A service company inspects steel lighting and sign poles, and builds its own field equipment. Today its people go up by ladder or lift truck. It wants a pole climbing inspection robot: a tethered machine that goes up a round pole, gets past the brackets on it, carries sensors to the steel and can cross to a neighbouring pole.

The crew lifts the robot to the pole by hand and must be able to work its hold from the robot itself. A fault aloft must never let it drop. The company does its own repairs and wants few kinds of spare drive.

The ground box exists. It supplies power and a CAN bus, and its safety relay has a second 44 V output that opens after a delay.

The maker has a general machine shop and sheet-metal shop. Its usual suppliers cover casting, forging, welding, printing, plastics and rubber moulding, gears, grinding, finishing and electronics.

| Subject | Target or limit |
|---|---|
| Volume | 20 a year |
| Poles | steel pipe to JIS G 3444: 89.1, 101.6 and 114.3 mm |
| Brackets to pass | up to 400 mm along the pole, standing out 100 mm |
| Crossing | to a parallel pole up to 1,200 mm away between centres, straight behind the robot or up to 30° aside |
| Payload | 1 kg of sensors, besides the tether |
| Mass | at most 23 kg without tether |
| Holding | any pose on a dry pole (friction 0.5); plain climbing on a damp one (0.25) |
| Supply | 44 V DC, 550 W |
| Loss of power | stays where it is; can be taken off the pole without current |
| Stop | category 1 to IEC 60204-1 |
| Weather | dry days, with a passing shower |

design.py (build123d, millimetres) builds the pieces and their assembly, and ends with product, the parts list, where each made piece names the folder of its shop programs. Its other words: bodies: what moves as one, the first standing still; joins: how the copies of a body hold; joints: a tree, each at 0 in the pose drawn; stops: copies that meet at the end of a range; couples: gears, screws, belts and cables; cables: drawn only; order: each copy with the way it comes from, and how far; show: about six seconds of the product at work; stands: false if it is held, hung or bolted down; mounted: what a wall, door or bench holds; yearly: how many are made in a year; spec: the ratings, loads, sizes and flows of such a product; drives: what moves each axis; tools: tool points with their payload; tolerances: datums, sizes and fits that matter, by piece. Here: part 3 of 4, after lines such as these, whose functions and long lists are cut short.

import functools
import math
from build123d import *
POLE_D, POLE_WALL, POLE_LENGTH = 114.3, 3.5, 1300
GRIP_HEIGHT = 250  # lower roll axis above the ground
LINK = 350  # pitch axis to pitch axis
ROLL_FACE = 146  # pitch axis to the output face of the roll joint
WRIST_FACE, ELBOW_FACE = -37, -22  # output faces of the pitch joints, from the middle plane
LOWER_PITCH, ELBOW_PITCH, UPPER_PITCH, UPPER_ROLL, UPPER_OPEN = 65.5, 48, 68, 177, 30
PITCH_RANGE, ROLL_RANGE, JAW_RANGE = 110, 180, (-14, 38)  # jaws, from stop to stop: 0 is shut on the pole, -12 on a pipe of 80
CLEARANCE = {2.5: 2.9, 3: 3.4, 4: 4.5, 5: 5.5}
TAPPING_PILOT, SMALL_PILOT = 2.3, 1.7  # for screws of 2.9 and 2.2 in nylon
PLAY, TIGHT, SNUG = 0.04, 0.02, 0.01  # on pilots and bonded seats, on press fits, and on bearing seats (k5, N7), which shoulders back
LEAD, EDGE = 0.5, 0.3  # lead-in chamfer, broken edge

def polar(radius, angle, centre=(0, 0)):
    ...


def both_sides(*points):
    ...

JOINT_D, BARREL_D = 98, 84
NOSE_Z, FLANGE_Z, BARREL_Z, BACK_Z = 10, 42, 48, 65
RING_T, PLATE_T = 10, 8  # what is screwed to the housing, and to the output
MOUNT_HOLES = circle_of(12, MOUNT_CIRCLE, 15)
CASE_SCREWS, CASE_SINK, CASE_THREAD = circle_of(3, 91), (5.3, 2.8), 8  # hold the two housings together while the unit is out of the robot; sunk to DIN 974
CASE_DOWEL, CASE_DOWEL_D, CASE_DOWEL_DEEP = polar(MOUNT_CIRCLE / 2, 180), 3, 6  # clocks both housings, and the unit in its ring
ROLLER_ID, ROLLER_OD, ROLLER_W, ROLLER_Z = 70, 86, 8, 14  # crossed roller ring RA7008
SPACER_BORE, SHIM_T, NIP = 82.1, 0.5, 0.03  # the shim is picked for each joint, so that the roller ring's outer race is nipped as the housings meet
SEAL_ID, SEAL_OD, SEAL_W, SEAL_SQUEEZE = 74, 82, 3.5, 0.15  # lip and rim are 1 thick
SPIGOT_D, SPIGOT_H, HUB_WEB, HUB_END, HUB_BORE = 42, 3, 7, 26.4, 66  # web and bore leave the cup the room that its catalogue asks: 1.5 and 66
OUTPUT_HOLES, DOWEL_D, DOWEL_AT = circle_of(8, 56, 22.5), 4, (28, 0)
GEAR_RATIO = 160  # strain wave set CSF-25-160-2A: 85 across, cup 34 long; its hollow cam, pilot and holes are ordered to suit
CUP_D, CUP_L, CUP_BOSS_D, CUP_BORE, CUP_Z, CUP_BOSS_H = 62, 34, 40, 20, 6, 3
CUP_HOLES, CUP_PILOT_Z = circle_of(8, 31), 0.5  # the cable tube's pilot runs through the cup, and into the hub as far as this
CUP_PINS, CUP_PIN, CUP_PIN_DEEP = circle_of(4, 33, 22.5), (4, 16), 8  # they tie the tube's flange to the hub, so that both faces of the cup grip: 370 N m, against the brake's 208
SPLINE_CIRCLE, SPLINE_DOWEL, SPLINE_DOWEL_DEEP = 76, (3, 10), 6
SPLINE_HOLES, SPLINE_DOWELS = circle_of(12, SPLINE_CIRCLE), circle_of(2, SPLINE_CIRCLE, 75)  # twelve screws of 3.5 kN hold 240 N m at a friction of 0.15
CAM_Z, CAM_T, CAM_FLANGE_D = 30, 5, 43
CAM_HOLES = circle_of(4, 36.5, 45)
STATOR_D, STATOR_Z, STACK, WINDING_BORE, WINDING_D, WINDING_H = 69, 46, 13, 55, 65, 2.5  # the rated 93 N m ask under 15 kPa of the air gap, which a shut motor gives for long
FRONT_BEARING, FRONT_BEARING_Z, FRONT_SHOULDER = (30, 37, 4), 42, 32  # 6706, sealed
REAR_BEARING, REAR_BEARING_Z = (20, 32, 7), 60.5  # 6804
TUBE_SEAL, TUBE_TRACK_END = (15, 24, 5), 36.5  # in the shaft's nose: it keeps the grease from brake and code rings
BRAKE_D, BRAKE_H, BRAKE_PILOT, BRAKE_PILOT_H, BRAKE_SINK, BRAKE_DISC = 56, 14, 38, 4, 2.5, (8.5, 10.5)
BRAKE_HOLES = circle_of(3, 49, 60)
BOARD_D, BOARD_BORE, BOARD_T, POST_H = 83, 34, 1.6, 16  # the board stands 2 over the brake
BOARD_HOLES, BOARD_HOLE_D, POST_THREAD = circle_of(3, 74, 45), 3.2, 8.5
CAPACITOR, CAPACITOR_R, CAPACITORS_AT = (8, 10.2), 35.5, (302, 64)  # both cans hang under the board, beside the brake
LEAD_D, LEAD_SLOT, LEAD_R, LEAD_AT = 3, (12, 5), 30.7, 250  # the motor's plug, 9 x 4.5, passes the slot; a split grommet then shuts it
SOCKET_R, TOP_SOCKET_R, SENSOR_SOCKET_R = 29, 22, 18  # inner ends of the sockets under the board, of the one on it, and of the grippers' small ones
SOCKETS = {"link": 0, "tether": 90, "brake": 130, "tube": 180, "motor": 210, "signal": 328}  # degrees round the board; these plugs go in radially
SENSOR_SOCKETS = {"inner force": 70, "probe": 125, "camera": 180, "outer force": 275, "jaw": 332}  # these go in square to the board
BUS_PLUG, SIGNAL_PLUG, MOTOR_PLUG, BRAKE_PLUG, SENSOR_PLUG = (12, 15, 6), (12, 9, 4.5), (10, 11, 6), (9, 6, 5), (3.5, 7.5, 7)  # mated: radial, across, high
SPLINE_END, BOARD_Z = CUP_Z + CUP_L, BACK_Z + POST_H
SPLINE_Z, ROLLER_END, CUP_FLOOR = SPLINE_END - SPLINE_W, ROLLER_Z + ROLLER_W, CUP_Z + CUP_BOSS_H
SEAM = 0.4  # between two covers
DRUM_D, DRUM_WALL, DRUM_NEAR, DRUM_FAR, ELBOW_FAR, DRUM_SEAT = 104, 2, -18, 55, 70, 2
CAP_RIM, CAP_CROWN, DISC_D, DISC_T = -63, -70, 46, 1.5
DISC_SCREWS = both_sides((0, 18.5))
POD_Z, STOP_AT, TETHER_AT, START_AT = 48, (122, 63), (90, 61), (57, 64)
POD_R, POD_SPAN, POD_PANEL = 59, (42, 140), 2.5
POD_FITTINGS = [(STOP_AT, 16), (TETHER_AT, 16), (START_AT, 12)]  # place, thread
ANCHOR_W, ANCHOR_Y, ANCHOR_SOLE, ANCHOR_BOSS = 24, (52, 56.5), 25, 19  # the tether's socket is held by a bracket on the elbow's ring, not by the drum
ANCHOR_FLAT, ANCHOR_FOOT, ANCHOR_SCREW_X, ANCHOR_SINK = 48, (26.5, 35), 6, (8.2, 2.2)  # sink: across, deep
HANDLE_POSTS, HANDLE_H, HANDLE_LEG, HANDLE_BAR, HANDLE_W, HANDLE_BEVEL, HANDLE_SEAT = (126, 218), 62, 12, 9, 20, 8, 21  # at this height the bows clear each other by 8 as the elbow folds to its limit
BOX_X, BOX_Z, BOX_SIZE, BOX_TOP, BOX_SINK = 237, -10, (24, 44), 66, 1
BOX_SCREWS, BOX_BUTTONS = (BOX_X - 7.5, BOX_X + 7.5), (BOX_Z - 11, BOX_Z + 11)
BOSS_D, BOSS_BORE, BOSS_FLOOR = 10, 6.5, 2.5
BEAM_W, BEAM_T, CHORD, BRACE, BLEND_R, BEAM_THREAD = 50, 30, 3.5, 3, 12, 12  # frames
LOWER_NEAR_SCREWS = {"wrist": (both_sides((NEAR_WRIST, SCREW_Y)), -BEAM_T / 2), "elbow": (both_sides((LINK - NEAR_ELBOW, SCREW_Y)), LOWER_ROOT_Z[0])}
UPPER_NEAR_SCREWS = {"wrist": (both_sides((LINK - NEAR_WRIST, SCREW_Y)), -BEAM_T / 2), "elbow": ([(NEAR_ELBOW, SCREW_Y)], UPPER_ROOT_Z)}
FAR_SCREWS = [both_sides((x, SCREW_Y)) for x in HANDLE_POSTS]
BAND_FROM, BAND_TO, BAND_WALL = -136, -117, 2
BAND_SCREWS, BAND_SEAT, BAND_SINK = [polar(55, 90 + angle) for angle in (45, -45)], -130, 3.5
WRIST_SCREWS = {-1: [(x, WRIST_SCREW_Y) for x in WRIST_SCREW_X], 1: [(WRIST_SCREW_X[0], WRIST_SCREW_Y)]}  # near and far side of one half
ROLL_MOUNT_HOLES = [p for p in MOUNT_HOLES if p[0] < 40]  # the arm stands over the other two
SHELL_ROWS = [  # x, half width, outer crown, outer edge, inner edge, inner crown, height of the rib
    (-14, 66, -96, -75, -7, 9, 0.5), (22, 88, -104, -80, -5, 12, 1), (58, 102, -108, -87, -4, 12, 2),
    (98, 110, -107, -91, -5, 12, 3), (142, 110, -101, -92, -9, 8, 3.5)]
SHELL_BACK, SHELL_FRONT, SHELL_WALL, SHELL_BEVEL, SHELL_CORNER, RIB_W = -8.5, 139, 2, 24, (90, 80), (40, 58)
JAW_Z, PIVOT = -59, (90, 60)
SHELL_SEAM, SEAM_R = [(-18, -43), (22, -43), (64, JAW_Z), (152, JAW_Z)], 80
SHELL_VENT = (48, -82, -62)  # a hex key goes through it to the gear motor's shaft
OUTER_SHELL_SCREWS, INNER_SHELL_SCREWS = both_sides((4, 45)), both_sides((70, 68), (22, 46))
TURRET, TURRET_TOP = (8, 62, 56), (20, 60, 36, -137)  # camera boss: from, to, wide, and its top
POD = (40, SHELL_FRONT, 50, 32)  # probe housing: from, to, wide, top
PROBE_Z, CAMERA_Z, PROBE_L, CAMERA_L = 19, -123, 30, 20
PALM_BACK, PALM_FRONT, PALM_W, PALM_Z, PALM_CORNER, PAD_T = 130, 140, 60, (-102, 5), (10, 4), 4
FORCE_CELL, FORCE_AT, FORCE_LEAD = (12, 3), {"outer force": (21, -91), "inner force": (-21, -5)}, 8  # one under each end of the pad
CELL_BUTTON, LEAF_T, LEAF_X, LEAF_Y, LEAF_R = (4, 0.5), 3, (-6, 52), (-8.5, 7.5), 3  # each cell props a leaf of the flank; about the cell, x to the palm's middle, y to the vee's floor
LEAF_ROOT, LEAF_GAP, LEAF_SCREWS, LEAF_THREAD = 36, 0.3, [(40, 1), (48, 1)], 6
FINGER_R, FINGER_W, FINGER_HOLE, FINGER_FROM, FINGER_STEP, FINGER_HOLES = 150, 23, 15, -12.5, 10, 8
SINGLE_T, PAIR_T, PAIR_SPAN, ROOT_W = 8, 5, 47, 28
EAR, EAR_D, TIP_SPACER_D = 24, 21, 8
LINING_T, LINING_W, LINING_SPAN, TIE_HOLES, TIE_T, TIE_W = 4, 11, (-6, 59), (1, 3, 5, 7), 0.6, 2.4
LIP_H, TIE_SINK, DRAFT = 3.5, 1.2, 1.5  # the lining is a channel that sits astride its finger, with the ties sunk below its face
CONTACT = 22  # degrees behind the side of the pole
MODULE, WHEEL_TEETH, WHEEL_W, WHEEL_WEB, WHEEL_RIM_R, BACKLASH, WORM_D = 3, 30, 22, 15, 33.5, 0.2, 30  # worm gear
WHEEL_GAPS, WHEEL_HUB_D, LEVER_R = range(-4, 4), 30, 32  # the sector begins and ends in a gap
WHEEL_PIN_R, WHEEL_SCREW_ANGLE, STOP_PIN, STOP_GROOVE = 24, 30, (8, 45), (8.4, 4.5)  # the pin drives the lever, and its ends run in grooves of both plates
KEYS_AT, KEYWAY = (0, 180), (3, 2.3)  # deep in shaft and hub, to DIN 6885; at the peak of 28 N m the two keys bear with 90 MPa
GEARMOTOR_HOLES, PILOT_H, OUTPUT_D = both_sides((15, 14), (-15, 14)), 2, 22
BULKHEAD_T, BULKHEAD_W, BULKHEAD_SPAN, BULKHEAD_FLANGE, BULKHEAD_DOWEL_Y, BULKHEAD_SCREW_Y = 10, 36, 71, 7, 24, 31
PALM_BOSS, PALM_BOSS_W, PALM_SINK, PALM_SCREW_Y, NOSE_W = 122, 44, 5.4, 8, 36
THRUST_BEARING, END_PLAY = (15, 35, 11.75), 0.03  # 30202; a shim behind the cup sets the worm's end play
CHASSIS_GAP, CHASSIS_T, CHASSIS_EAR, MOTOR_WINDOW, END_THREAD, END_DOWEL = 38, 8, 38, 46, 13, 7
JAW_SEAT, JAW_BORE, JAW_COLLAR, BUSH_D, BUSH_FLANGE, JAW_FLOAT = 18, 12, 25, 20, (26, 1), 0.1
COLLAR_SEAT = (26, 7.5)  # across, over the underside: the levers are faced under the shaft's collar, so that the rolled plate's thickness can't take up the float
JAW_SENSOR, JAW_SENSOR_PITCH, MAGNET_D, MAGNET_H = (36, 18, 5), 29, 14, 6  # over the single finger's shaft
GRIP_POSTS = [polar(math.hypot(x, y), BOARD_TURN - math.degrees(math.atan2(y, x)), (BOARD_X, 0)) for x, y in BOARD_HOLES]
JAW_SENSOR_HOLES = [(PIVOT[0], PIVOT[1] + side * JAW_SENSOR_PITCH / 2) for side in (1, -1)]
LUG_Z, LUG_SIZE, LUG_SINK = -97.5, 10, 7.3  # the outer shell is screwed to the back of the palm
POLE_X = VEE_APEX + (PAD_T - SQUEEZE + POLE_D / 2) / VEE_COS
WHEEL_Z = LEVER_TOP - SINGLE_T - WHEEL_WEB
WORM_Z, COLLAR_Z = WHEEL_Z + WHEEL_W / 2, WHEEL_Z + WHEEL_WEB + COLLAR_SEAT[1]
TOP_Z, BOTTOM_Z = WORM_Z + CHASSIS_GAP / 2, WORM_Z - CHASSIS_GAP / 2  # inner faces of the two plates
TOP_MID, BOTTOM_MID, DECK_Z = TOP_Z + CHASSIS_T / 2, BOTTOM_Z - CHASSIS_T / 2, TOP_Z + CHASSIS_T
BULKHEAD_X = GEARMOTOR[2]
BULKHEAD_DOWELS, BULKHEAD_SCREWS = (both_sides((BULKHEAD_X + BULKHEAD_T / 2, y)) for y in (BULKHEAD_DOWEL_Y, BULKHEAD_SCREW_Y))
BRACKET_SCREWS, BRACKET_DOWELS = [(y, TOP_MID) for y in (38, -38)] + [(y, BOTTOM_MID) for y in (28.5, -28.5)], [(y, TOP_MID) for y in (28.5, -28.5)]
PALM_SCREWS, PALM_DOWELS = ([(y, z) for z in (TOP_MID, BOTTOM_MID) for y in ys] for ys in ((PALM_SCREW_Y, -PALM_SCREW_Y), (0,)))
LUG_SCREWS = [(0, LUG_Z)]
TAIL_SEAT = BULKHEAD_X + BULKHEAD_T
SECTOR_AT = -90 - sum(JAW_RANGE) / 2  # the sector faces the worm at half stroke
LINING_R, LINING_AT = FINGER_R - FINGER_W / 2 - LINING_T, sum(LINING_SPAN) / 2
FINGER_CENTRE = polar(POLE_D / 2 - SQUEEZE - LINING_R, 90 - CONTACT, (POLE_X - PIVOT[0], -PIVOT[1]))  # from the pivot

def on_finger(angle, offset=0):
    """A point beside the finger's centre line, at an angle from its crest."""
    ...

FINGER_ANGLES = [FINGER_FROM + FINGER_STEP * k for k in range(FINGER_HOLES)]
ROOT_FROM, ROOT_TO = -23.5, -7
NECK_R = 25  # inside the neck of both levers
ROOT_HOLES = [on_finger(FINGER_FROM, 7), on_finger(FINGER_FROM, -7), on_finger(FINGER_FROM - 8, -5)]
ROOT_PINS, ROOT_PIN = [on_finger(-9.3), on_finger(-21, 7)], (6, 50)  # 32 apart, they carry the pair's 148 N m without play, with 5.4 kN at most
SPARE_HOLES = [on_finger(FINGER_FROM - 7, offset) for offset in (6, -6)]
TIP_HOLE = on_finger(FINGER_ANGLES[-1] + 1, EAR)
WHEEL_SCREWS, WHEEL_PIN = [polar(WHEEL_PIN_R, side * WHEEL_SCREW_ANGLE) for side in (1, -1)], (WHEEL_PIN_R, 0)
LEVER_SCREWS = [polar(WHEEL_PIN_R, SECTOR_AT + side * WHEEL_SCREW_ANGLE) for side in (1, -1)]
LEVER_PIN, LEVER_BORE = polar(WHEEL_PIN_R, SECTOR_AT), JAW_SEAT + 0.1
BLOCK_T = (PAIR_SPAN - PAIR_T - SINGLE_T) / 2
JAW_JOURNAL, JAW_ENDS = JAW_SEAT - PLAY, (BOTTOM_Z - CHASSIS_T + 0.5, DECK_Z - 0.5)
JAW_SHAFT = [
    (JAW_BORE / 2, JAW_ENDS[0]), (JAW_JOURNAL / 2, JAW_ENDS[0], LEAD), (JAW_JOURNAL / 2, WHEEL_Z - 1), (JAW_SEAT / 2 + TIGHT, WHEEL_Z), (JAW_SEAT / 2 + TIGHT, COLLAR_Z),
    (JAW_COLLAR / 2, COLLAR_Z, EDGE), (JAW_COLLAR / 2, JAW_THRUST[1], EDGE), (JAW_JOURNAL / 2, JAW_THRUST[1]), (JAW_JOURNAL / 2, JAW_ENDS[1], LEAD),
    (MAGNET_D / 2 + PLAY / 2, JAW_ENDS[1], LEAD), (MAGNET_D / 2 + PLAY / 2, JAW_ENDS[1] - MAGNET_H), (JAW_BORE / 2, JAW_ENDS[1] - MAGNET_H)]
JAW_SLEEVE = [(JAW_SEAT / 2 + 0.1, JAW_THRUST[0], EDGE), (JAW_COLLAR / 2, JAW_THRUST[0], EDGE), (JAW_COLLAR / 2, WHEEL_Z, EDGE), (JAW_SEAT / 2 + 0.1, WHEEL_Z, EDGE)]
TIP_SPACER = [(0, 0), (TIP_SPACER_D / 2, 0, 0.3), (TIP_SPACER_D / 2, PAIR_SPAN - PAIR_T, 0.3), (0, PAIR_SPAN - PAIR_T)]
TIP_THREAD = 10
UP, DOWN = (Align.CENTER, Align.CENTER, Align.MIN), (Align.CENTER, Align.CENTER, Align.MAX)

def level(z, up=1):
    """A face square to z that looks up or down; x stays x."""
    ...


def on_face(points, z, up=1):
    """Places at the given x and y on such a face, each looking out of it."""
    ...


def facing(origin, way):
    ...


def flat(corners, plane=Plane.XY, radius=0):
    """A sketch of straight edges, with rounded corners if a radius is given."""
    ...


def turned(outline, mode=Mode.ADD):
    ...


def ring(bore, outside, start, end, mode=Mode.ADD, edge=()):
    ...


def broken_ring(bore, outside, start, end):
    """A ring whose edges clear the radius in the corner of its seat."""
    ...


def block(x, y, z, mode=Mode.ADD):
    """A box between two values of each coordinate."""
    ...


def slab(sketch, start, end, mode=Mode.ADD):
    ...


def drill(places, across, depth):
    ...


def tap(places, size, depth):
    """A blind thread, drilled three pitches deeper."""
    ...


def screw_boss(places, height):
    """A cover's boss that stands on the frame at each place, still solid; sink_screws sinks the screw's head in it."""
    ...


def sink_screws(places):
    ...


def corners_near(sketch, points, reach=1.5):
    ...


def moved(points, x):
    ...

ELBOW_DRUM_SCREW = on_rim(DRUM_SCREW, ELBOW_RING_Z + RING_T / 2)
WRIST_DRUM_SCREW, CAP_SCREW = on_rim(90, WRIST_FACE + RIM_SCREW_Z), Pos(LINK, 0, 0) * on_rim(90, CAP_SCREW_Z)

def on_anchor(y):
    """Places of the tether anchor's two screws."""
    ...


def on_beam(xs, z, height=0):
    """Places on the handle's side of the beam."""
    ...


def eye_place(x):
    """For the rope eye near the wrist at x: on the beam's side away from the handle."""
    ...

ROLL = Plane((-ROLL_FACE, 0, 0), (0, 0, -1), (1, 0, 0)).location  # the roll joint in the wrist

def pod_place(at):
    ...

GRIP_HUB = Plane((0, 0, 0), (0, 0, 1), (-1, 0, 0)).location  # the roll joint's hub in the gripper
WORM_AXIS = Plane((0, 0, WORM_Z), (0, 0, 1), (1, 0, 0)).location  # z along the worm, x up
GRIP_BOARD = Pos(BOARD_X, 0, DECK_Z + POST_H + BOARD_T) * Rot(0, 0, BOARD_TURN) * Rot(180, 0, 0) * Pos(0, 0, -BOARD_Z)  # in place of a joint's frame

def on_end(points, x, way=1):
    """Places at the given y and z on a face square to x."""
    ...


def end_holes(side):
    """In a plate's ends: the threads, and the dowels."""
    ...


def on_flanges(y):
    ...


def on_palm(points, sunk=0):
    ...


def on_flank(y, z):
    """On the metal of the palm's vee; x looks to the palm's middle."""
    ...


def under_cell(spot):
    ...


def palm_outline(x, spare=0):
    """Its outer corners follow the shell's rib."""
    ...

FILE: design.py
def make_jaw_shaft():
    with BuildPart() as shaft:
        turned(JAW_SHAFT)
    return shaft.part


def make_jaw_sleeve():
    """Keeps the wheel from sliding down its shaft under the robot's weight."""
    with BuildPart() as sleeve:
        turned(JAW_SLEEVE)
    return sleeve.part


def make_jaw_bush():
    """Its flange stands on z = 0."""
    with BuildPart() as bush:
        turned([(JAW_SEAT / 2, -CHASSIS_T), (BUSH_D / 2, -CHASSIS_T, EDGE), (BUSH_D / 2, 0), (BUSH_FLANGE[0] / 2, 0), (BUSH_FLANGE[0] / 2, BUSH_FLANGE[1]), (JAW_SEAT / 2, BUSH_FLANGE[1], LEAD)])
    return bush.part


def make_jaw_sensor():
    long, wide, high = JAW_SENSOR
    with BuildPart() as sensor:
        with BuildSketch():
            SlotOverall(long, wide, rotation=90)
        extrude(amount=high)
        drill(on_face(both_sides((0, JAW_SENSOR_PITCH / 2)), high), CLEARANCE[3], high)
    return sensor.part


def make_jaw_magnet():
    with BuildPart() as magnet:
        broken_ring(0, MAGNET_D, -MAGNET_H, 0)
    return magnet.part


# ================================================================ fingers: origin at the pivot, y away from the pole
def finger_arc(start, end, inner, outer):
    """A band about the finger's centre line."""
    with BuildSketch() as band:
        with BuildLine():
            for edge in (inner, outer):
                ThreePointArc(on_finger(start, edge), on_finger((start + end) / 2, edge), on_finger(end, edge))
            for angle in (start, end):
                Line(on_finger(angle, inner), on_finger(angle, outer))
        make_face()
    return band.sketch


def blade(holes):
    """The curved blade: wider at its root, round at its tip, with a row of holes."""
    tip, half = FINGER_ANGLES[-1], FINGER_W / 2
    with BuildSketch() as sketch:
        with BuildLine():
            ThreePointArc(on_finger(ROOT_FROM, ROOT_W / 2), on_finger(0, half), on_finger(CONTACT, half))
            ThreePointArc(on_finger(CONTACT, half), on_finger((CONTACT + tip) / 2, half), on_finger(tip, half))
            ThreePointArc(on_finger(tip, half), polar(half, -tip, on_finger(tip)), on_finger(tip, -half))
            ThreePointArc(on_finger(tip, -half), on_finger(CONTACT, -half), on_finger(ROOT_FROM, -half))
            Line(on_finger(ROOT_FROM, -half), on_finger(ROOT_FROM, ROOT_W / 2))
        make_face()
        with Locations(*[on_finger(angle) for angle in holes]):
            Circle(FINGER_HOLE / 2, mode=Mode.SUBTRACT)
    return sketch.sketch


def lever_root():
    """Joins the blade to the pivot and to the worm wheel."""
    first, last, heel = polar(LEVER_R, SECTOR_AT - 46), polar(LEVER_R, SECTOR_AT + 46), (-WHEEL_HUB_D / 2, WHEEL_HUB_D / 2 - 2)
    with BuildSketch() as root:
        with BuildLine():
            Polyline(last, on_finger(ROOT_FROM, -FINGER_W / 2), on_finger(ROOT_FROM, ROOT_W / 2), heel, first)
            ThreePointArc(first, polar(LEVER_R, SECTOR_AT), last)
        make_face()
        fillet(corners_near(root, [heel, first, last]), 8)
    return root.sketch


def collar_seat(side):
    """On the face that looks to the shaft's collar: side 1 is the lever's top."""
    return on_face([(0, 0)], SINGLE_T if side > 0 else 0, side)


def lever_holes(side):
    drill(collar_seat(side), COLLAR_SEAT[0], SINGLE_T - COLLAR_SEAT[1])
    drill(on_face([(0, 0)], SINGLE_T), LEVER_BORE, SINGLE_T)
    drill(on_face(LEVER_SCREWS, SINGLE_T), CLEARANCE[5], SINGLE_T)
    drill(on_face([LEVER_PIN], SINGLE_T), STOP_PIN[0] + PLAY / 2, SINGLE_T)


def lever_outline(arm):
    with BuildSketch() as outline:
        add(arm)
        add(lever_root())
        fillet(corners_near(outline, [on_finger(ROOT_FROM, -FINGER_W / 2)]), NECK_R)
    return outline.sketch


def make_single_finger():
    """The blades also carry the robot across their flats, with up to 460 N at webs of 4: so they are of steel that yields at 1200 MPa."""
    with BuildPart() as finger:
        slab(lever_outline(blade(FINGER_ANGLES)), 0, SINGLE_T)
        lever_holes(1)
        drill(on_face(SPARE_HOLES, SINGLE_T), CLEARANCE[5], SINGLE_T)
    return finger.part


def root_outline():
    return finger_arc(ROOT_FROM, ROOT_TO, -FINGER_W / 2, ROOT_W / 2)


def root_holes(thick, fit):
    drill(on_face(ROOT_HOLES, thick), CLEARANCE[5], thick)
    drill(on_face(ROOT_PINS, thick), ROOT_PIN[0] + fit, thick)


def make_pair_lever():
    """Its neck carries both fingers, with 340 MPa at the full grip and 710 with the cross load: so it is of their steel."""
    with BuildPart() as lever:
        slab(lever_outline(root_outline()), 0, SINGLE_T)
        lever_holes(-1)
        root_holes(SINGLE_T, -TIGHT)
    return lever.part


def make_root_block():
    with BuildPart() as spacer:
        slab(root_outline(), 0, BLOCK_T)
        fillet(spacer.edges().filter_by(Axis.Z), 2)
        root_holes(BLOCK_T, PLAY / 2)
    return spacer.part


def make_paired_finger():
    tip = FINGER_ANGLES[-1]
    with BuildPart() as finger:
        with BuildSketch() as outline:
            add(blade([]))
            with BuildLine(mode=Mode.PRIVATE) as ear:
                Line(on_finger(tip), TIP_HOLE)
            SlotArc(ear.line.edge(), EAR_D)
            fillet(corners_near(outline, [on_finger(tip - 3.3, FINGER_W / 2)], 3), 3.5)
            with Locations(*[on_finger(angle) for angle in FINGER_ANGLES[1:]]):
                Circle(FINGER_HOLE / 2, mode=Mode.SUBTRACT)
        extrude(amount=PAIR_T)
        root_holes(PAIR_T, PLAY / 2)
        drill(on_face([TIP_HOLE], PAIR_T), CLEARANCE[4], PAIR_T)
    return finger.part


def make_tip_spacer():
    with BuildPart() as spacer:
        turned(TIP_SPACER)
        tap(on_face([(0, 0)], 0, -1) + on_face([(0, 0)], PAIR_SPAN - PAIR_T), 4, TIP_THREAD)
    return spacer.part


def make_lining(finger=SINGLE_T):
    """About the centre of the finger's curve, with its middle on +x."""
    edge, slope, span = LINING_R + LINING_T, math.tan(math.radians(DRAFT)), LINING_SPAN[1] - LINING_SPAN[0]
    half = [(LINING_R, LINING_W / 2 - (LINING_T + LIP_H) * slope), (edge + LIP_H, LINING_W / 2), (edge + LIP_H, finger / 2 + LIP_H * slope), (edge, finger / 2)]
    notch = flat(both_sides((LINING_R + TIE_SINK, TIE_W / 2 + 0.2)) + both_sides((LINING_R - 1, -TIE_W / 2 - 1.2 - TIE_SINK)))
    with BuildPart() as lining:
        revolve(Rot(0, 0, -span / 2) * flat(half + [(r, -z) for r, z in half[::-1]], Plane.XZ), Axis.Z, span)
        for k in TIE_HOLES:
            slab(Rot(0, 0, LINING_AT - FINGER_ANGLES[k]) * notch, -LINING_W, LINING_W, Mode.SUBTRACT)
    return lining.part


def make_pair_lining():
    return make_lining(PAIR_T)


def make_tie():
    """A cable tie through a finger's hole and round its lining; x is radial, from the hole's centre."""
    inner, outer = -FINGER_W / 2 - LINING_T + TIE_SINK, -FINGER_HOLE / 2 + 0.2
    with BuildPart() as tie:
        inside = flat(both_sides((inner, LINING_W / 2)) + both_sides((outer, -LINING_W / 2)), Plane.XZ)
        extrude(offset(inside, TIE_T, mode=Mode.PRIVATE), TIE_W / 2, both=True)
        extrude(inside, TIE_W / 2, both=True, mode=Mode.SUBTRACT)
        block((outer - 4, outer), (-2, 2), (LINING_W / 2 + TIE_T / 2, LINING_W / 2 + 3))
    return tie.part


# ================================================================ gripper shells
@functools.cache
def shell_body(wall=0):
    """Flares from the wrist to the palm: upright flanks, bevelled edges, crowned faces and a rib along the outer one."""
    sections = []
    for x, wide, crown, edge, rim, top, rib in SHELL_ROWS:
        wide, shoulder = wide - 1.15 * wall, wide - SHELL_BEVEL
        half = [(RIB_W[0] / 2, crown - rib + wall), (RIB_W[1] / 2, crown + wall), (shoulder, crown + 4 + wall), (wide, edge + 0.7 * wall),
                (wide, rim - 0.7 * wall), (shoulder, top - 4 - wall), (RIB_W[1] / 2, top - wall)]
        with BuildSketch(Plane.YZ.offset(x)) as section:
            add(flat(half + [(-y, z) for y, z in half[::-1]]))
            fillet(corners_near(section, [(side * y, z) for y, z in (half[2], half[5]) for side in (1, -1)]), 30)
            fillet(corners_near(section, [(side * y, z) for y, z in half[3:5] for side in (1, -1)]), 4 - wall)
        sections.append(section.sketch)
    back, front, (corner_x, corner_y) = SHELL_BACK + wall, SHELL_FRONT - wall, SHELL_CORNER
    plan = [(back, 58 - wall / 2), (back + 24, 98 - wall / 2), (back + 24, 130), (corner_x - 1.4 * wall, 130), (front, corner_y - 0.4 * wall)]
    with BuildPart() as body:
        loft(sections)
        slab(flat(plan + [(x, -y) for x, y in plan[::-1]], radius=12 - wall), -120, 20, Mode.INTERSECT)
    return body.part


def outer_side(gap):
    """All that lies on the outer side of the seam."""
    seam = [(x, z + gap) for x, z in SHELL_SEAM]
    with BuildPart() as side:
        with BuildSketch(Plane.XZ) as outline:
            add(flat(seam + [(seam[-1][0], -150), (seam[0][0], -150)]))
            fillet(corners_near(outline, seam[1:3]), SEAM_R)
        extrude(amount=130, both=True)
    return side.part

def shell_openings():
    extrude(palm_outline(PALM_BACK - 1, SEAM), PALM_FRONT - PALM_BACK + 1, dir=(1, 0, 0), mode=Mode.SUBTRACT)
    block((PIVOT[0] + 8, PALM_FRONT), (48, 120), (JAW_Z - SINGLE_T / 2 - 1.5, JAW_Z + SINGLE_T / 2 + 1.5), Mode.SUBTRACT)
    block((PIVOT[0] + 10, PALM_FRONT), (-120, -46), (JAW_Z - PAIR_SPAN / 2 - 6, JAW_Z + PAIR_SPAN / 2 + 11), Mode.SUBTRACT)


def shell_bosses(points, z, side):
    places = on_face(points, z, side)
    with BuildPart(mode=Mode.PRIVATE) as bosses:
        screw_boss(places, 55)
        add(shell_body(SHELL_WALL / 2), mode=Mode.INTERSECT)
    add(bosses.part)
    sink_screws(places)


def collar(wall=0):
    """Over the head of the bracket."""
    back, radius, front = SHELL_BACK + 0.3 - wall, SEAL_ID / 2 + 2.5 - wall, PLATE_T + 2.6 - wall
    with BuildPart() as hood:
        revolve(flat([(back, 0), (back, radius), (front - 2.5 + wall / 2, radius), (front, radius - 2.5 + wall / 2), (front, 0)]), Axis.X)
    return hood.part


def turret(wall=0):
    (start, end, wide), (top_start, top_end, top_wide, top) = TURRET, TURRET_TOP
    with BuildPart() as boss:
        for a, b, across, z in ((start, end, wide, -96), (top_start, top_end, top_wide, top + wall)):
            with BuildSketch(level(z)):
                with Locations(((a + b) / 2, 0)):
                    RectangleRounded(b - a - 2 * wall, across - 2 * wall, 8 - wall)
        loft()
    return boss.part


def probe_pod(wall=0):
    start, end, wide, top = POD
    outline = [(start + wall, 0), (end - 0.5 - wall, 0), (end - 0.5 - wall, top - wall), (start + 34, top - 6 - wall), (start + wall, 9 - wall)]
    with BuildPart() as pod:
        extrude(flat(outline, Plane.XZ), wide / 2 - wall, both=True)
        fillet([edge for edge in pod.edges() if edge.center().Z > 12 and abs(edge.center().Y) > 1 and edge.center().X < end - 5], 4 - wall)
    return pod.part


def outer_shell(*humps):
    with BuildPart() as shell:
        add([shell_body(), *[hump() for hump in humps]])
        add([shell_body(SHELL_WALL), *[hump(SHELL_WALL) for hump in humps]], mode=Mode.SUBTRACT)
        add(outer_side(-SEAM / 2), mode=Mode.INTERSECT)
        shell_openings()
        block((SHELL_BACK - 1, 0), (-SHELL_VENT[0] / 2, SHELL_VENT[0] / 2), SHELL_VENT[1:], Mode.SUBTRACT)
        shell_bosses(OUTER_SHELL_SCREWS, BOTTOM_Z, -1)
        with BuildPart(mode=Mode.PRIVATE) as lug:
            block((PALM_BACK - LUG_SIZE, PALM_BACK), (-LUG_SIZE / 2, LUG_SIZE / 2), (BOTTOM_Z - CHASSIS_T - SEAM, -120))
            add(shell_body(SHELL_WALL / 2), mode=Mode.INTERSECT)
        add(lug.part)
        drill(on_palm(LUG_SCREWS, PALM_FRONT - PALM_BACK), TAPPING_PILOT, LUG_SIZE)
    return shell.part


def inner_shell(*humps):
    with BuildPart() as shell:
        add([shell_body(), collar(), *[hump() for hump in humps]])
        add([shell_body(SHELL_WALL), collar(SHELL_WALL), *[hump(SHELL_WALL) for hump in humps]], mode=Mode.SUBTRACT)
        add(outer_side(SEAM / 2), mode=Mode.SUBTRACT)
        shell_openings()
        block((SHELL_BACK - 1, 0), (-SEAL_ID / 2 - 1, SEAL_ID / 2 + 1), (WORM_Z, 0), Mode.SUBTRACT)
        shell_bosses(INNER_SHELL_SCREWS, DECK_Z, 1)
    return shell.part


def make_outer_shell():
    return outer_shell()


def make_inner_shell():
    return inner_shell()


CAMERA = facing((TURRET_TOP[1] + 2, 0, CAMERA_Z), (1, 0, 0))
PROBE = facing((POD[1] - 0.5, 0, PROBE_Z), (1, 0, 0))


def make_camera_shell():
    with BuildPart() as shell:
        add(outer_shell(turret))
        with Locations(CAMERA):
            Cylinder(10, 4, align=DOWN)
        drill([CAMERA], 12.3, 8)
    return shell.part


def make_probe_shell():
    with BuildPart() as shell:
        add(inner_shell(probe_pod))
        drill([PROBE], 12.3, SHELL_WALL)
    return shell.part


def make_sensor(length):
    """A barrel with an M12 thread, behind a thin bezel."""
    with BuildPart() as sensor:
        ring(0, 12, -length, 0)
        turned([(0, 0), (7.5, 0), (7.5, 2, LEAD), (0, 2)])
    return sensor.part


def make_probe():
    """Its nose is sprung, with a stroke of 8, and rides on every pipe that the palm takes; drawn pressed in to this pole."""
    with BuildPart() as probe:
        add(make_sensor(PROBE_L))
        broken_ring(0, 8, 0, POLE_X - POLE_D / 2 - PROBE.position.X)
    return probe.part


# ================================================================ where everything goes, and in what order
WRIST_A = Pos(POLE_X + ROLL_FACE, 0, GRIP_HEIGHT) * Rot(-90, 0, 0)
LOWER = WRIST_A * Rot(0, 0, -LOWER_PITCH)
UPPER = LOWER * Pos(LINK, 0, 0) * Rot(0, 0, -ELBOW_PITCH)
WRIST_B = UPPER * Pos(LINK, 0, 0) * Rot(0, 0, 180 - UPPER_PITCH)
GRIP = Plane((-ROLL_FACE, 0, 0), (-1, 0, 0), (0, -1, 0)).location
GRIPPER_A, GRIPPER_B = WRIST_A * GRIP, WRIST_B * Rot(UPPER_ROLL, 0, 0) * GRIP
AXES = {  # the body and place of the housing, the body and place of the output
    "roll A": ("wrist A", WRIST_A * ROLL, "gripper A", GRIPPER_A * GRIP_HUB),
    "pitch A": ("lower link", LOWER * Pos(0, 0, WRIST_FACE), "wrist A", WRIST_A * Pos(0, 0, WRIST_FACE)),
    "elbow": ("upper link", UPPER * Pos(0, 0, ELBOW_FACE), "lower link", LOWER * Pos(LINK, 0, ELBOW_FACE)),
    "pitch B": ("upper link", UPPER * Pos(LINK, 0, WRIST_FACE) * Rot(0, 0, 180), "wrist B", WRIST_B * Pos(0, 0, WRIST_FACE)),
    "roll B": ("wrist B", WRIST_B * ROLL, "gripper B", GRIPPER_B * GRIP_HUB)}
places, bodies, joins, joints, stops, couples, drives, cables, order = {}, {"gripper A": []}, [], [], [], [], [], [], []
X, Y, Z, BACK, NEAR = (1, 0, 0), (0, 1, 0), (0, 0, 1), (-1, 0, 0), (0, 0, -1)


def point(frame, local=(0, 0, 0)):
    return [round(v, 3) for v in (frame * Pos(*local)).position]


def heading(frame, local):
    return [round(v, 5) for v in ((frame * Pos(*local)).position - frame.position).normalized()]


def fit(piece, body, *where):
    """Places copies of a piece on a body, and gives their names."""
    known = places.setdefault(piece, [])
    names = [f"{piece}-{len(known) + k + 1}" for k in range(len(where))]
    known.extend(where)
    bodies.setdefault(body, []).extend(names)
    return names


def put(copies, frame=None, way=Z, travel=40):
    return {"put": copies} if frame is None else {"put": copies, "from": heading(frame, way), "travel": travel}


def screw_in(piece, body, frame, seats, sunk=8):
    """Screws with their heads on the given seats, and the step that puts them in."""
    where = [frame * at for at in seats]
    return put(fit(piece, body, *where), where[0], Z, float(piece.rpartition("x")[2]) + sunk)


def group(name, *steps):
    order.append({"group": name, "steps": list(steps)})
    return ["@" + name]


def join(how, *pairs):
    joins.extend([first[0], second[0], how] for first, second in pairs)


def hinge(name, on, moves, frame, axis=Z, **more):
    joints.append({"name": name, "type": "hinge", "on": on, "moves": moves, "at": point(frame), "axis": heading(frame, axis), **more})


def run(body, frame, *ways):
    """A cable's points, each with its direction."""
    return [[body, point(frame, at), heading(frame, way)] for at, way in ways]


def cable(across, finish, *runs):
    cables.append({"d": across, "finish": finish, "through": [spot for spots in runs for spot in spots]})


def socket_place(name):
    if name == "tube":
        return Rot(0, 0, SOCKETS[name]) * Pos(TOP_SOCKET_R, 0, BOARD_Z + BOARD_T)
    angle, radius = (SOCKETS[name], SOCKET_R) if name in SOCKETS else (SENSOR_SOCKETS[name], SENSOR_SOCKET_R)
    return Rot(0, 0, angle) * Pos(radius, 0, BOARD_Z) * Rot(180, 0, 0)


def board_group(name, body, frame, sockets):
    """A driver board with the sockets that its place needs; frame is the joint's."""
    board = fit("Driver board", body, frame * Pos(0, 0, BOARD_Z))
    steps = [put(board)]
    for socket in sockets:
        kind = "Sensor" if socket in SENSOR_SOCKETS else socket.title() if socket in ("motor", "brake", "signal") else "Bus"
        connector = fit(kind + " connector", body, frame * socket_place(socket))
        steps.append(put(connector, frame * socket_place(socket), Z, 15))
        join("solder", (connector, board))
    for angle in CAPACITORS_AT:
        at = frame * Rot(0, 0, angle) * Pos(CAPACITOR_R, 0, BOARD_Z) * Rot(180, 0, 0)
        can = fit("Capacitor", body, at)
        steps.append(put(can, at, Z, 15))
        join("solder", (can, board))
    if "tube" in sockets:
        encoder = fit("Encoder", body, frame * Pos(0, 0, BOARD_Z + BOARD_T))
        steps.append(put(encoder, frame, Z, 15))
        join("solder", (encoder, board))
    return group(name + " board", *steps)


def mount_board(board, body, frame, holes, z):
    """On three posts that stand at the height z."""
    return [put(fit("Board post", body, *[frame * Pos(x, y, z) for x, y in holes]), frame, Z, 20), put(board, frame, Z, 30),
            screw_in("Screw M3x25", body, frame, on_face(holes, z + POST_H + BOARD_T))]


def joint_unit(name, *sockets):
    fixed, case, moving, out = AXES[name]
    spins = name + " rotor"
    shaft, rotor = fit("Rotor shaft", spins, case), fit("Motor rotor", spins, case)
    front = fit("Bearing 6706 outer", fixed, case * Pos(0, 0, FRONT_BEARING_Z)), fit("Bearing 6706 inner", spins, case * Pos(0, 0, FRONT_BEARING_Z))
    rear = fit("Bearing 6804 outer", fixed, case * Pos(0, 0, REAR_BEARING_Z)), fit("Bearing 6804 inner", spins, case * Pos(0, 0, REAR_BEARING_Z))
    roller = fit("Roller ring outer", fixed, case * Pos(0, 0, ROLLER_Z)), fit("Roller ring inner", moving, out * Pos(0, 0, ROLLER_Z))
    hub, dowel, tube = fit("Output hub", moving, out), fit("Dowel 4x12", moving, out * Pos(*DOWEL_AT, -6)), fit("Cable tube", moving, out)
    nose, housing, shield, stator = (fit(piece, fixed, case) for piece in ("Bearing housing", "Motor housing", "End shield", "Motor stator"))
    seal, tube_seal = fit("Seal", fixed, case * Pos(0, 0, NOSE_Z)), fit("Tube seal", spins, case * Pos(0, 0, CAM_Z + TUBE_SEAL[2]) * Rot(180, 0, 0))
    cam, cup, disc, liner = fit("Wave generator", spins, case), fit("Flexspline", moving, out), fit("Brake disc", spins, case), fit("Tube liner", moving, out)
    bush, pin = fit("Lead bush", fixed, case), fit("Dowel 3x16", fixed, case * Pos(*CASE_DOWEL, FLANGE_Z - CASE_DOWEL_DEEP))
    fast_ring, slow_ring = fit("Motor code ring", spins, case), fit("Output code ring", moving, out)
    shield_group = group(name + " shield", put(shield), put(front[0] + front[1], case, Z, 10))
    rotor_group = group(name + " shaft", put(shaft), put(tube_seal, case, NEAR, 10), put(shield_group, case, Z, 45), put(rotor, case, Z), put(rear[0] + rear[1], case, Z, 25))
    motor_group = group(
        name + " motor", put(housing), *dowel_in("Dowel 3x10", housing, fixed, case, on_face(SPLINE_DOWELS, SPLINE_END, -1), SPLINE_DOWEL_DEEP), put(stator, case, NEAR, 30),
        put(bush, case, Z, 10), put(rotor_group, case, NEAR, 50), put(cam, case, NEAR, 15), screw_in("Screw M3x10", spins, case, on_face(CAM_HOLES, CAM_Z, -1)))
    hub_group = group(
        name + " hub", put(hub), put(dowel, out, NEAR, 15), *dowel_in("Cup pin", hub, moving, out, on_face(CUP_PINS, CUP_Z), CUP_PIN_DEEP),
        put(roller[0] + roller[1], out, Z, 20), put(fit("Ring nut", moving, out), out, Z, 15))
    board = board_group(name, fixed, case, ("link", "tube", "motor", "brake", *sockets))
    # The round cup and the circular spline are meshed first, in plain view. The wave generator goes in last, on its motor, while the shaft is turned slowly by its flats.
    unit = group(
        name + " unit", put(nose), put(pin, case, Z, 10), put(seal, case, NEAR, 10), put(hub_group, case, Z, 50), put(cup, out, Z), put(liner, out, Z, 50), put(tube, out, Z, 85),
        screw_in("Screw M5x20", moving, out, on_face(CUP_HOLES, -SPIGOT_H, -1)),
        put(fit("Shim ring", fixed, case * Pos(0, 0, ROLLER_END - NIP)), case, Z, 65), put(fit("Spacer ring", fixed, case), case, Z, 65),
        put(fit("Circular spline", fixed, case), case, Z, 60), put(motor_group, case, Z, 60),
        screw_in("Screw M2.5x10", fixed, case, on_face(CASE_SCREWS, BARREL_Z - CASE_SINK[1])), screw_in("Screw M3x30", fixed, case, on_face(SPLINE_HOLES, BACK_Z)),
        put(fit("Brake", fixed, case) + disc, case, Z, 20), screw_in("Button screw M3x16", fixed, case, on_face(BRAKE_HOLES, BACK_Z + BRAKE_H - BRAKE_SINK)),
        put(fast_ring, case, Z, 10), put(slow_ring, case, Z, 10), *mount_board(board, fixed, case, BOARD_HOLES, BACK_Z))
    join("glue", (stator, housing), (rotor, shaft), (fast_ring, shaft), (slow_ring, tube))
    join("press", (seal, nose), (tube_seal, shaft), (bush, housing), (dowel, hub), (pin, nose), (shield, housing), (front[0], shield), (front[1], shaft), (rear[1], shaft))
    base_first = name.endswith("B")  # seen from gripper A, the housing comes before the output
    limit = ROLL_RANGE if name.startswith("roll") else PITCH_RANGE
    pose = {"roll A": 0, "pitch A": LOWER_PITCH, "elbow": ELBOW_PITCH, "pitch B": UPPER_PITCH, "roll B": 180 - UPPER_ROLL}[name]
    hinge(name, *((fixed, moving) if base_first else (moving, fixed)), case, NEAR, range=[-limit - pose, limit - pose])
    hinge(spins, fixed, spins, case, NEAR)
    couples.append({"follows": spins, "drive": name, "ratio": -GEAR_RATIO if base_first else GEAR_RATIO, "between": [cam[0], cup[0]], "unit": True})
    drives.append({"joint": name, "by": [stator[0], rotor[0]], "rated": 93, "peak": 150, "speed": 45, "brake": True})
    # Both leads loop out past the board's rim, where a finger reaches their plugs.
    slot = polar(LEAD_R, LEAD_AT - SOCKETS["motor"])
    cable(LEAD_D, "black rubber", run(
        fixed, case * Rot(0, 0, SOCKETS["motor"]), ((*slot, STATOR_Z + STACK + WINDING_H), Z), ((*slot, BACK_Z), Z), ((32, 19, BOARD_Z - 7), (1, -0.1, 0.25)),
        ((46.5, 8, BOARD_Z - 4), (0, -1, 0.1)), ((SOCKET_R + MOTOR_PLUG[0], 0, BOARD_Z - MOTOR_PLUG[2] / 2), BACK)))
    cable(1.5, "red plastic", run(
        fixed, case * Rot(0, 0, SOCKETS["brake"]), ((*polar(BRAKE_D / 2, -28), BACK_Z + 5), (1, -0.2, 0)), ((43, -6, BOARD_Z - 5), (0.2, 1, 0.4)),
        ((SOCKET_R + BRAKE_PLUG[0], 0, BOARD_Z - BRAKE_PLUG[2] / 2), BACK)))
    return unit


def bolt_on(name, unit, holes=MOUNT_HOLES):
    """The unit, closed and run in on the bench, goes into its ring from the front; the screws go through ring and both housings."""
    fixed, case = AXES[name][:2]
    return [put(unit, case, NEAR, 50), screw_in("Screw M3x25", fixed, case, on_face(holes, BARREL_Z + RING_T))]


def output_screws(name, screw="Screw M5x14"):
    moving, out = AXES[name][2:]
    return screw_in(screw, moving, out, on_face(OUTPUT_HOLES, -PLATE_T, -1))


def cover_screws(body, frame, points, z, side, sunk=30):
    return screw_in("Button screw M3x8", body, frame, on_face(points, z + side * BOSS_FLOOR, side), sunk)


def handle_steps(body, frame):
    return [put(fit("Handle", body, frame), frame, Y, 20), screw_in("Screw M4x30", body, frame, on_beam(HANDLE_POSTS, 0, HANDLE_SEAT), 45)]


def switch_box_steps(body, frame, *buttons):
    steps = [put(fit("Switch box", body, frame))]
    for button, z in zip(buttons, BOX_BUTTONS):
        at = frame * Plane((BOX_X, BOX_TOP, z), Z, Y).location
        steps += [put(fit(button, body, at), at, Z, 20), put(fit("Panel nut M12", body, at * Pos(0, 0, -POD_PANEL - 2)), at, NEAR, 45)]
    box = group(body + " switch box", *steps)
    return [put(box, frame, Y, 30), screw_in("Screw M3x50", body, frame, on_beam(BOX_SCREWS, BOX_Z, BOX_TOP - BOX_SINK - BEAM_W / 2))]


def wrist_cover_steps(body, frame):
    steps = []
    for hand, turn in (("left", 0), ("right", 180)):
        half = frame * ROLL * Rot(0, 0, turn)
        cover = group(f"{body} {hand} cover", put(fit("Wrist cover " + hand, body, frame)), put(fit("Wrist band", body, half), frame, BACK, 30),
                      screw_in("Tapping screw 2.9x9.5", body, half, on_face(BAND_SCREWS, ROLL_FACE + BAND_FROM + BAND_SINK, -1)))
        steps.append(put(cover, half, Y, 70))
    return steps + [cover_screws(body, frame, both_sides(*points), side * JOINT_D / 2, side) for side, points in WRIST_SCREWS.items()]


def lined_finger(name, piece, channel, body, frame, thick):
    """frame: the middle plane of the finger."""
    finger, lining = fit(piece, body, frame * Pos(0, 0, -thick / 2)), fit(channel, body, frame * Pos(*FINGER_CENTRE) * Rot(0, 0, 90 - LINING_AT))
    ties = fit("Cable tie", body, *[frame * Pos(*on_finger(FINGER_ANGLES[k])) * Rot(0, 0, 90 - FINGER_ANGLES[k]) for k in TIE_HOLES])
    join("glue", (lining, finger))
    join("tie", *[([tie], lining) for tie in ties])
    return group(name, put(finger), put(lining, frame, (*polar(1, -90 - LINING_AT), 0), 20), {"put": ties, "in_place": "tied"})


def jaw_group(name, frame, side, opening):
    """side 1 is the single finger, -1 the pair."""
    body, pivot = f"{'single' if side > 0 else 'pair'} {name}", frame * Pos(PIVOT[0], side * PIVOT[1], 0)
    middle = pivot * Pos(0, 0, JAW_Z) * Rot(90 - 90 * side, 0, 0) * Rot(0, 0, opening)
    sector = pivot * Pos(0, 0, WHEEL_Z) * Rot(0, 0, side * (opening + SECTOR_AT))
    shaft, wheel, pin = fit("Jaw shaft", body, pivot), fit("Worm wheel", body, sector), fit("Stop pin", body, sector * Pos(*WHEEL_PIN, (WHEEL_W - STOP_PIN[1]) / 2))
    join("press", (wheel, shaft), (pin, wheel))
    if side > 0:
        lever = lined_finger(body + " finger", "Single finger", "Lining", body, middle, SINGLE_T)
        magnet = fit("Jaw magnet", body, pivot * Pos(0, 0, JAW_ENDS[1]))
        join("glue", (magnet, shaft))
        last = [put(magnet, pivot, Z, 10)]
    else:
        fingers = [lined_finger(f"{body} finger {k + 1}", "Paired finger", "Pair lining", body, middle * Pos(0, 0, way * PAIR_SPAN / 2), PAIR_T) for k, way in enumerate((1, -1))]
        outside, last = (PAIR_SPAN + PAIR_T) / 2, []
        root = fit("Pair lever", body, middle * Pos(0, 0, -SINGLE_T / 2))
        lever = group(
            body + " fingers", put(root), *dowel_in("Root pin", root, body, middle, on_face(ROOT_PINS, SINGLE_T / 2), (ROOT_PIN[1] + SINGLE_T) / 2),
            put(fit("Root block", body, middle * Pos(0, 0, SINGLE_T / 2)), middle, Z, 25), put(fit("Root block", body, middle * Pos(0, 0, -SINGLE_T / 2 - BLOCK_T)), middle, NEAR, 25),
            put(fingers[0], middle, Z, 10), screw_in("Button screw M5x60", body, middle, on_face(ROOT_HOLES, outside)),
            put(fit("Tip spacer", body, middle * Pos(*TIP_HOLE, (PAIR_T - PAIR_SPAN) / 2)), middle, NEAR, 10), put(fingers[1], middle, NEAR, 20),
            put(fit("Lock nut M5", body, *[middle * at for at in on_face(ROOT_HOLES, -outside, -1)]), middle, NEAR, 15),
            *[screw_in("Button screw M4x12", body, middle, on_face([TIP_HOLE], way * outside, way)) for way in (1, -1)])
    jaw = group(body + " jaw", put(wheel), put(pin, pivot, Z, 30), put(lever, pivot, Z, 60), screw_in("Screw M5x20", body, sector, on_face(WHEEL_SCREWS, WHEEL_WEB + SINGLE_T)),
                put(shaft, pivot, Z, 50), put(fit("Jaw sleeve", body, pivot), pivot, NEAR, 20), *last)
    hinge(body, "gripper " + name, body, pivot, (0, 0, side), range=[limit - opening for limit in JAW_RANGE])
    return jaw, body, pin, wheel


def dowel_in(piece, holder, body, frame, mouths, deep):
    """Pins that are pressed so deep into the holder, and the step that puts them in."""
    where = [frame * at * Pos(0, 0, -deep) for at in mouths]
    pins = fit(piece, body, *where)
    join("press", *[([pin], holder) for pin in pins])
    return [put([pin], at, Z, deep + 5) for pin, at in zip(pins, where)]


def gripper_steps(name, frame, opening, shells, *sockets):
    body, spins, axis = "gripper " + name, "worm " + name, frame * WORM_AXIS
    turning = axis * Rot(0, 0, WHEEL_TEETH * (sum(JAW_RANGE) / 2 - opening))
    worm, output, motor = fit("Worm", spins, turning), fit("Gear motor output", spins, turning), fit("Gear motor", body, axis)
    bulkhead_at, tail_at, thrust_at = (axis * Pos(0, 0, x) for x in (BULKHEAD_X, TAIL_SEAT, PALM_BOSS))
    bulkhead, palm, pad = fit("Bulkhead", body, bulkhead_at), fit("Palm", body, frame), fit("Palm pad", body, frame)
    tail = fit("Tail bush", body, tail_at)
    thrust = fit("Thrust bearing outer", body, thrust_at), fit("Thrust bearing inner", spins, thrust_at)
    join("press", (tail, bulkhead), (thrust[0], palm), (thrust[1], worm))
    join("glue", (pad, palm))
    hinge("grip " + name, body, spins, axis, NEAR, range=[WHEEL_TEETH * (limit - opening) for limit in JAW_RANGE])
    # Each jaw presses with 520 N (65 N m) at the rated torque and with 1600 N (200 N m) at the peak, which is given for a second before the other gripper lets go.
    # The brake then holds 20 N m at the worm, twice what the jaws give back through a mesh friction of 0.03. Stretched out, the robot needs 135 N m a jaw at a friction of 0.5.
    drives.append({"joint": "grip " + name, "by": [motor[0], output[0]], "rated": 9, "peak": 28, "speed": 150, "brake": True})
    jaws = [jaw_group(name, frame, side, opening) for side in (1, -1)]
    couples.extend({"follows": jaw[1], "drive": "grip " + name, "ratio": 1 / WHEEL_TEETH, "between": [jaw[3][0], worm[0]]} for jaw in jaws)
    plates = []
    for piece, z, side in (("Bottom plate", BOTTOM_Z, -1), ("Top plate", TOP_Z, 1)):
        plate, bushes = fit(piece, body, frame), fit("Jaw bush", body, *[frame * at for at in on_face(both_sides(PIVOT), z, -side)])
        join("press", *[([bush], plate) for bush in bushes])
        fitted = group(f"{body} {piece.lower()}", put(plate), put(bushes, frame, (0, 0, -side), 15), *dowel_in("Dowel 4x12", plate, body, frame, end_holes(side)[1], END_DOWEL))
        plates += [put(fitted, frame, (0, 0, side), 30), screw_in("Screw M4x14", body, frame, on_face(BULKHEAD_SCREWS, z + side * CHASSIS_T, side))]
    stops.extend({"joint": jaw[1], "at": limit - opening, "between": [jaw[2][0], plate[0]]} for jaw in jaws for limit in JAW_RANGE)
    cells = []
    for spot in FORCE_AT.values():
        flank = frame * on_flank(*spot)
        cell, leaf = fit("Force sensor", body, frame * under_cell(spot)), fit("Sensor leaf", body, flank * Pos(0, 0, -LEAF_T))
        join("glue", (cell, palm), (pad, leaf))
        cells += [put(cell, flank, Z, 12), put(leaf, flank, Z, 8), screw_in("Sunk screw M3x8", body, flank, on_face(LEAF_SCREWS, 0))]
    keys = [put(fit("Key", spins, at), at, X, 10) for at in [turning * Rot(0, 0, angle) for angle in KEYS_AT]]
    worm_group = group(spins + " with keys", put(worm), put(thrust[1], axis, Z, 15), put(tail, axis, NEAR, 35), *keys)  # the keys keep the bush on, and the worm's shoulder presses it home
    palm_group = group(body + " palm", put(palm), *cells, put(fit("Thrust shim", body, thrust_at * Pos(0, 0, THRUST_BEARING[2])), frame, BACK, 20),
                       put(thrust[0], frame, BACK, 20))  # the taper bearing comes apart: its cup is pressed in here, its cone on the bare worm
    chassis = group(
        body + " chassis", put(bulkhead), *dowel_in("Dowel 4x12", bulkhead, body, bulkhead_at, on_flanges(BULKHEAD_DOWEL_Y), BULKHEAD_FLANGE - 1), put(motor + output, frame, BACK, 10),
        screw_in("Screw M4x16", body, axis, on_face(GEARMOTOR_HOLES, TAIL_SEAT)), put(worm_group, frame, X, 40), put(jaws[0][0], frame, Y, 120), put(jaws[1][0], frame, (0, -1, 0), 120),
        *plates, put(palm_group, frame, X, 20), screw_in("Screw M5x16", body, frame, on_palm(PALM_SCREWS, PALM_SINK)), put(pad, frame, X, 15),
        put(fit("Gripper bracket", body, frame), frame, BACK, 25), screw_in("Screw M5x25", body, frame, on_end(BRACKET_SCREWS, 0, -1)),
        put(fit("Jaw sensor", body, frame * Pos(*PIVOT, DECK_Z)), frame, Z, 10), screw_in("Screw M3x10", body, frame, on_face(JAW_SENSOR_HOLES, DECK_Z + JAW_SENSOR[2])))
    board = board_group(body, body, frame * GRIP_BOARD, ("link", "motor", "brake", "signal", "jaw", *FORCE_AT, *sockets))
    return [
        put(chassis, frame, X, 15), output_screws("roll " + name, "Sunk screw M5x14"), *mount_board(board, body, frame, GRIP_POSTS, DECK_Z),
        put(shells[0], frame, NEAR, 70), cover_screws(body, frame, OUTER_SHELL_SCREWS, BOTTOM_Z, -1),
        screw_in("Tapping screw 2.9x9.5", body, frame, on_palm(LUG_SCREWS, LUG_SINK)),
        put(shells[1], frame, Z, 110), cover_screws(body, frame, INNER_SHELL_SCREWS, DECK_Z, 1, 55)]


def fitted_shell(shell, sensor, length, at, wall):
    at = GRIPPER_B * at
    return group(shell.lower(), put(fit(shell, "gripper B", GRIPPER_B)), put(fit(sensor, "gripper B", at), at, Z, length + 10),
                 put(fit("Panel nut M12", "gripper B", at * Pos(0, 0, -wall - 2)), at, NEAR, length - wall + 1))


def pod_group():
    steps = [put(fit("Elbow drum", "upper link", UPPER)), put(fit("Tether anchor", "upper link", UPPER), UPPER, (0, -1, 0), 25)]
    for piece, (at, thread), panel in zip(("Stop button", "Tether socket", "Green button"), POD_FITTINGS, (POD_PANEL, TETHER_AT[1] - ANCHOR_Y[0], POD_PANEL)):
        at = UPPER * pod_place(at)
        steps += [put(fit(piece, "upper link", at), at, Z, 20), put(fit(f"Panel nut M{thread}", "upper link", at * Pos(0, 0, -panel - 2)), at, NEAR, 25)]
    return group("pod", *steps)


pole = fit("Pole", "gripper A", Location())  # only the grip holds the two together
units = {name: joint_unit(name, *sockets) for name, sockets in {"roll A": (), "pitch A": ("signal",), "elbow": ("tether",), "pitch B": ("signal",), "roll B": ()}.items()}
upper = group("upper link", put(fit("Upper frame", "upper link", UPPER)), *bolt_on("elbow", units["elbow"]), *bolt_on("pitch B", units["pitch B"]))
steps = [put(fit("Lower frame", "lower link", LOWER)), *bolt_on("pitch A", units["pitch A"]), put(upper, UPPER, Z, 60), output_screws("elbow")]
for end, frame in (("A", WRIST_A), ("B", WRIST_B)):
    wrist = group("wrist " + end, put(fit("Wrist bracket", "wrist " + end, frame)), *bolt_on("roll " + end, units["roll " + end], ROLL_MOUNT_HOLES))
    steps += [put(wrist, frame, NEAR, 130), output_screws("pitch " + end), *wrist_cover_steps("wrist " + end, frame)]
for body, frame, beam in (("lower link", LOWER, "Lower frame-1"), ("upper link", UPPER, "Upper frame-1")):
    connector = fit("Box connector", body, frame * Plane((BOX_X, BEAM_W / 2, BOX_Z), X, Y).location)
    join("glue", (connector, [beam]))
    steps.append(put(connector, frame, Y, 10))
ON_DRUM = Pos(0, 0, (DRUM_D - JOINT_D) / 2)
cap, disc = fit("Elbow cap", "lower link", LOWER), fit("Centre disc", "lower link", LOWER * Pos(LINK, 0, CAP_CROWN))
for body, frame, far, near, near_screws, wrist in (
        ("lower link", LOWER, (fit("Lower drum", "lower link", LOWER), fit("Lower back", "lower link", LOWER)), (fit("Lower front", "lower link", LOWER), cap),
         LOWER_NEAR_SCREWS, 0),
        ("upper link", UPPER, (pod_group(), fit("Upper drum", "upper link", UPPER)), (fit("Upper front", "upper link", UPPER), fit("Elbow front", "upper link", UPPER)),
         UPPER_NEAR_SCREWS, LINK)):
    steps += [put(cover, frame, Z, 70) for cover in far] + [cover_screws(body, frame, FAR_SCREWS[0] + FAR_SCREWS[1], BEAM_T / 2, 1)]
    steps.append(screw_in("Button screw M2.5x6", body, frame, [Pos(wrist, 0, 0) * WRIST_DRUM_SCREW * ON_DRUM]))
    under_arm = X if body == "lower link" else BACK  # the tongue slides in under the wrist's arm
    steps += [{"put": near[0], "path": [[40 * v for v in heading(frame, under_arm)], [70 * v for v in heading(frame, NEAR)]]}, put(near[1], frame, NEAR, 70)]
    steps += [cover_screws(body, frame, *screws, -1) for screws in near_screws.values()]
    eye_at = frame * eye_place(wrist)
    steps += [put(fit("Rope eye", body, eye_at), eye_at, Z, 25)] + handle_steps(body, frame)
steps += [screw_in("Button screw M3x8", "upper link", UPPER, [ELBOW_DRUM_SCREW * Pos(0, 0, DRUM_SEAT)]), screw_in("Button screw M3x8", "lower link", LOWER, [CAP_SCREW * ON_DRUM]),
          screw_in("Button screw M4x12", "upper link", UPPER, on_anchor(ANCHOR_Y[1] - ANCHOR_SINK[1]))]
steps += [put(disc, LOWER, NEAR, 10), screw_in("Tapping screw 2.2x6.5", "lower link", LOWER, on_face(moved(DISC_SCREWS, LINK), CAP_CROWN, -1))]
steps += [*switch_box_steps("lower link", LOWER, "Red button", "Green button"), *switch_box_steps("upper link", UPPER, "Black button", "Black button")]
steps += gripper_steps("A", GRIPPER_A, 0, (fit("Outer shell", "gripper A", GRIPPER_A), fit("Inner shell", "gripper A", GRIPPER_A)))
steps += gripper_steps("B", GRIPPER_B, UPPER_OPEN, (fitted_shell("Camera shell", "Camera", CAMERA_L, CAMERA, 4), fitted_shell("Probe shell", "Probe", PROBE_L, PROBE, SHELL_WALL)),
                       "camera", "probe")
TETHER = UPPER * pod_place(TETHER_AT)

steps += [put(fit("Tether plug", "upper link", TETHER), TETHER, Z, 15), put(pole, Location(), Z, POLE_LENGTH)]
order += steps

# ================================================================ electrics
# Rails: 44 V, 12.5 A from a fused ground box (a 48 V supply trimmed down, so that braking stays under the bridges' 50 V) with a braking
#   resistor, through the tether (2 x 2.5 mm2, CAN pair, HOLD, stop and start loops). It feeds the bridges, and each board's 3.3 V, 0.15 A for controller and sensors.
#   HOLD: 44 V, 1.2 A, fused, on a wire of its own through two delayed contacts of the ground box's safety relay. It alone feeds
#   the seven brake coils and each board's 12 V, 0.1 A for the gates, so nothing that a sinking joint gives back can keep them up.
# Poles of the tether's plug and socket: A 44 V, B ground; 1 and 2 CAN, 3 HOLD, 4 and 5 the first stop channel, 6 and 7 the second, 8 and 9 the start loop, 10 the screen.
# Feed (2 x 1.5 mm2, CAN pair and HOLD, 12.5 A): tether socket - elbow board, in a loose turn round the joint, so that it is plugged in with the drum held off;
#   drawn as its two thick wires, simplified. Seven resistors of 820 ohm, one on each board, end the CAN line.
# Bus (2 x 0.75 mm2 in PTFE, CAN pair and HOLD, 6.3 A at most in each half): from the elbow board
#   through the elbow's tube - pitch A - its tube - roll A - its tube - gripper A; and along the upper link - pitch B - roll B - gripper B.
#   Each run is a finished harness, whose two plugs pass the liners one after the other. Its five wires lie loose, so that they can twist; drawn as one cable
# Joint motors (2.7 A, 4.4 A peak): the three-phase bridge of their own board, by the motor lead. Brakes (48 V, 0.15 A): its switch, by the brake lead; it is off in reset.
# Encoders: the read head is soldered on that board and reads both code rings over SPI. Both are absolute, so the rotor's angle is known as soon as the 3.3 V are back,
#   and the motor takes up the load before its brake opens.
# Gripper motors (1 A, 3.1 A peak) and their brakes (48 V, 0.1 A): the gripper's board, by a motor, a Hall and a brake lead.
# Jaw sensor (absolute) and both force cells of each palm: I2C, by a lead and a socket each. Camera and probe: sockets of their own on gripper B's board.
#   The cells are zeroed while the palm is free. The arm presses it home until both bear, the jaws shut, and the other gripper opens only when cells and jaw angle show the full grip.
# Handle buttons (open and shut the near gripper): through the connector under their box to the signal sockets of pitch A and pitch B.
# Stop buttons, one on the pod and one on the ground box: their two break contacts are the two channels of the safety relay, for a stop of category 1 (IEC 60204-1).
#   At once the relay has the drives ramp to rest in 0.4 s; after 0.5 s, whatever they do, it breaks HOLD and drops the contactor: the bridges go dead, the seven brakes
#   fall in on standing rotors, and the 44 V are gone. A failing mains starts the same stop, on the ground box's buffer (44 V, 300 J).
#   Stretched out with its payload, the robot so puts 173 N m on its gripper, which holds 241 at a friction of 0.5; on a damp pole (0.25, 132 N m) it keeps to its climbing gaits (70 N m).
#   The start button on the ground box, or the green one on the pod, closes the relay again.
FEED, BUS, BUS_BEND, THIN = 2.5, 4, 12.5, 2
UNDER_BOARD, OVER_BOARD, SOCKET_END = BOARD_Z - BUS_PLUG[2] / 2, BOARD_Z + BOARD_T + 4.2, SOCKET_R + BUS_PLUG[0]
BUS_SIDE = 2.5  # the cable leans on the far side of the tube where it bends
FEED_R = 44.5


def through_tube(name):
    """From the socket on a joint's board into its tube."""
    fixed, case, moving, out = AXES[name]
    return (run(fixed, case, ((-TOP_SOCKET_R, 0, OVER_BOARD), X), ((BUS_SIDE - BUS_BEND, 0, OVER_BOARD + 0.6), X), ((BUS_SIDE, 0, OVER_BOARD - BUS_BEND), NEAR))
            + run(moving, out, ((0, 0, ROLLER_END), NEAR)))
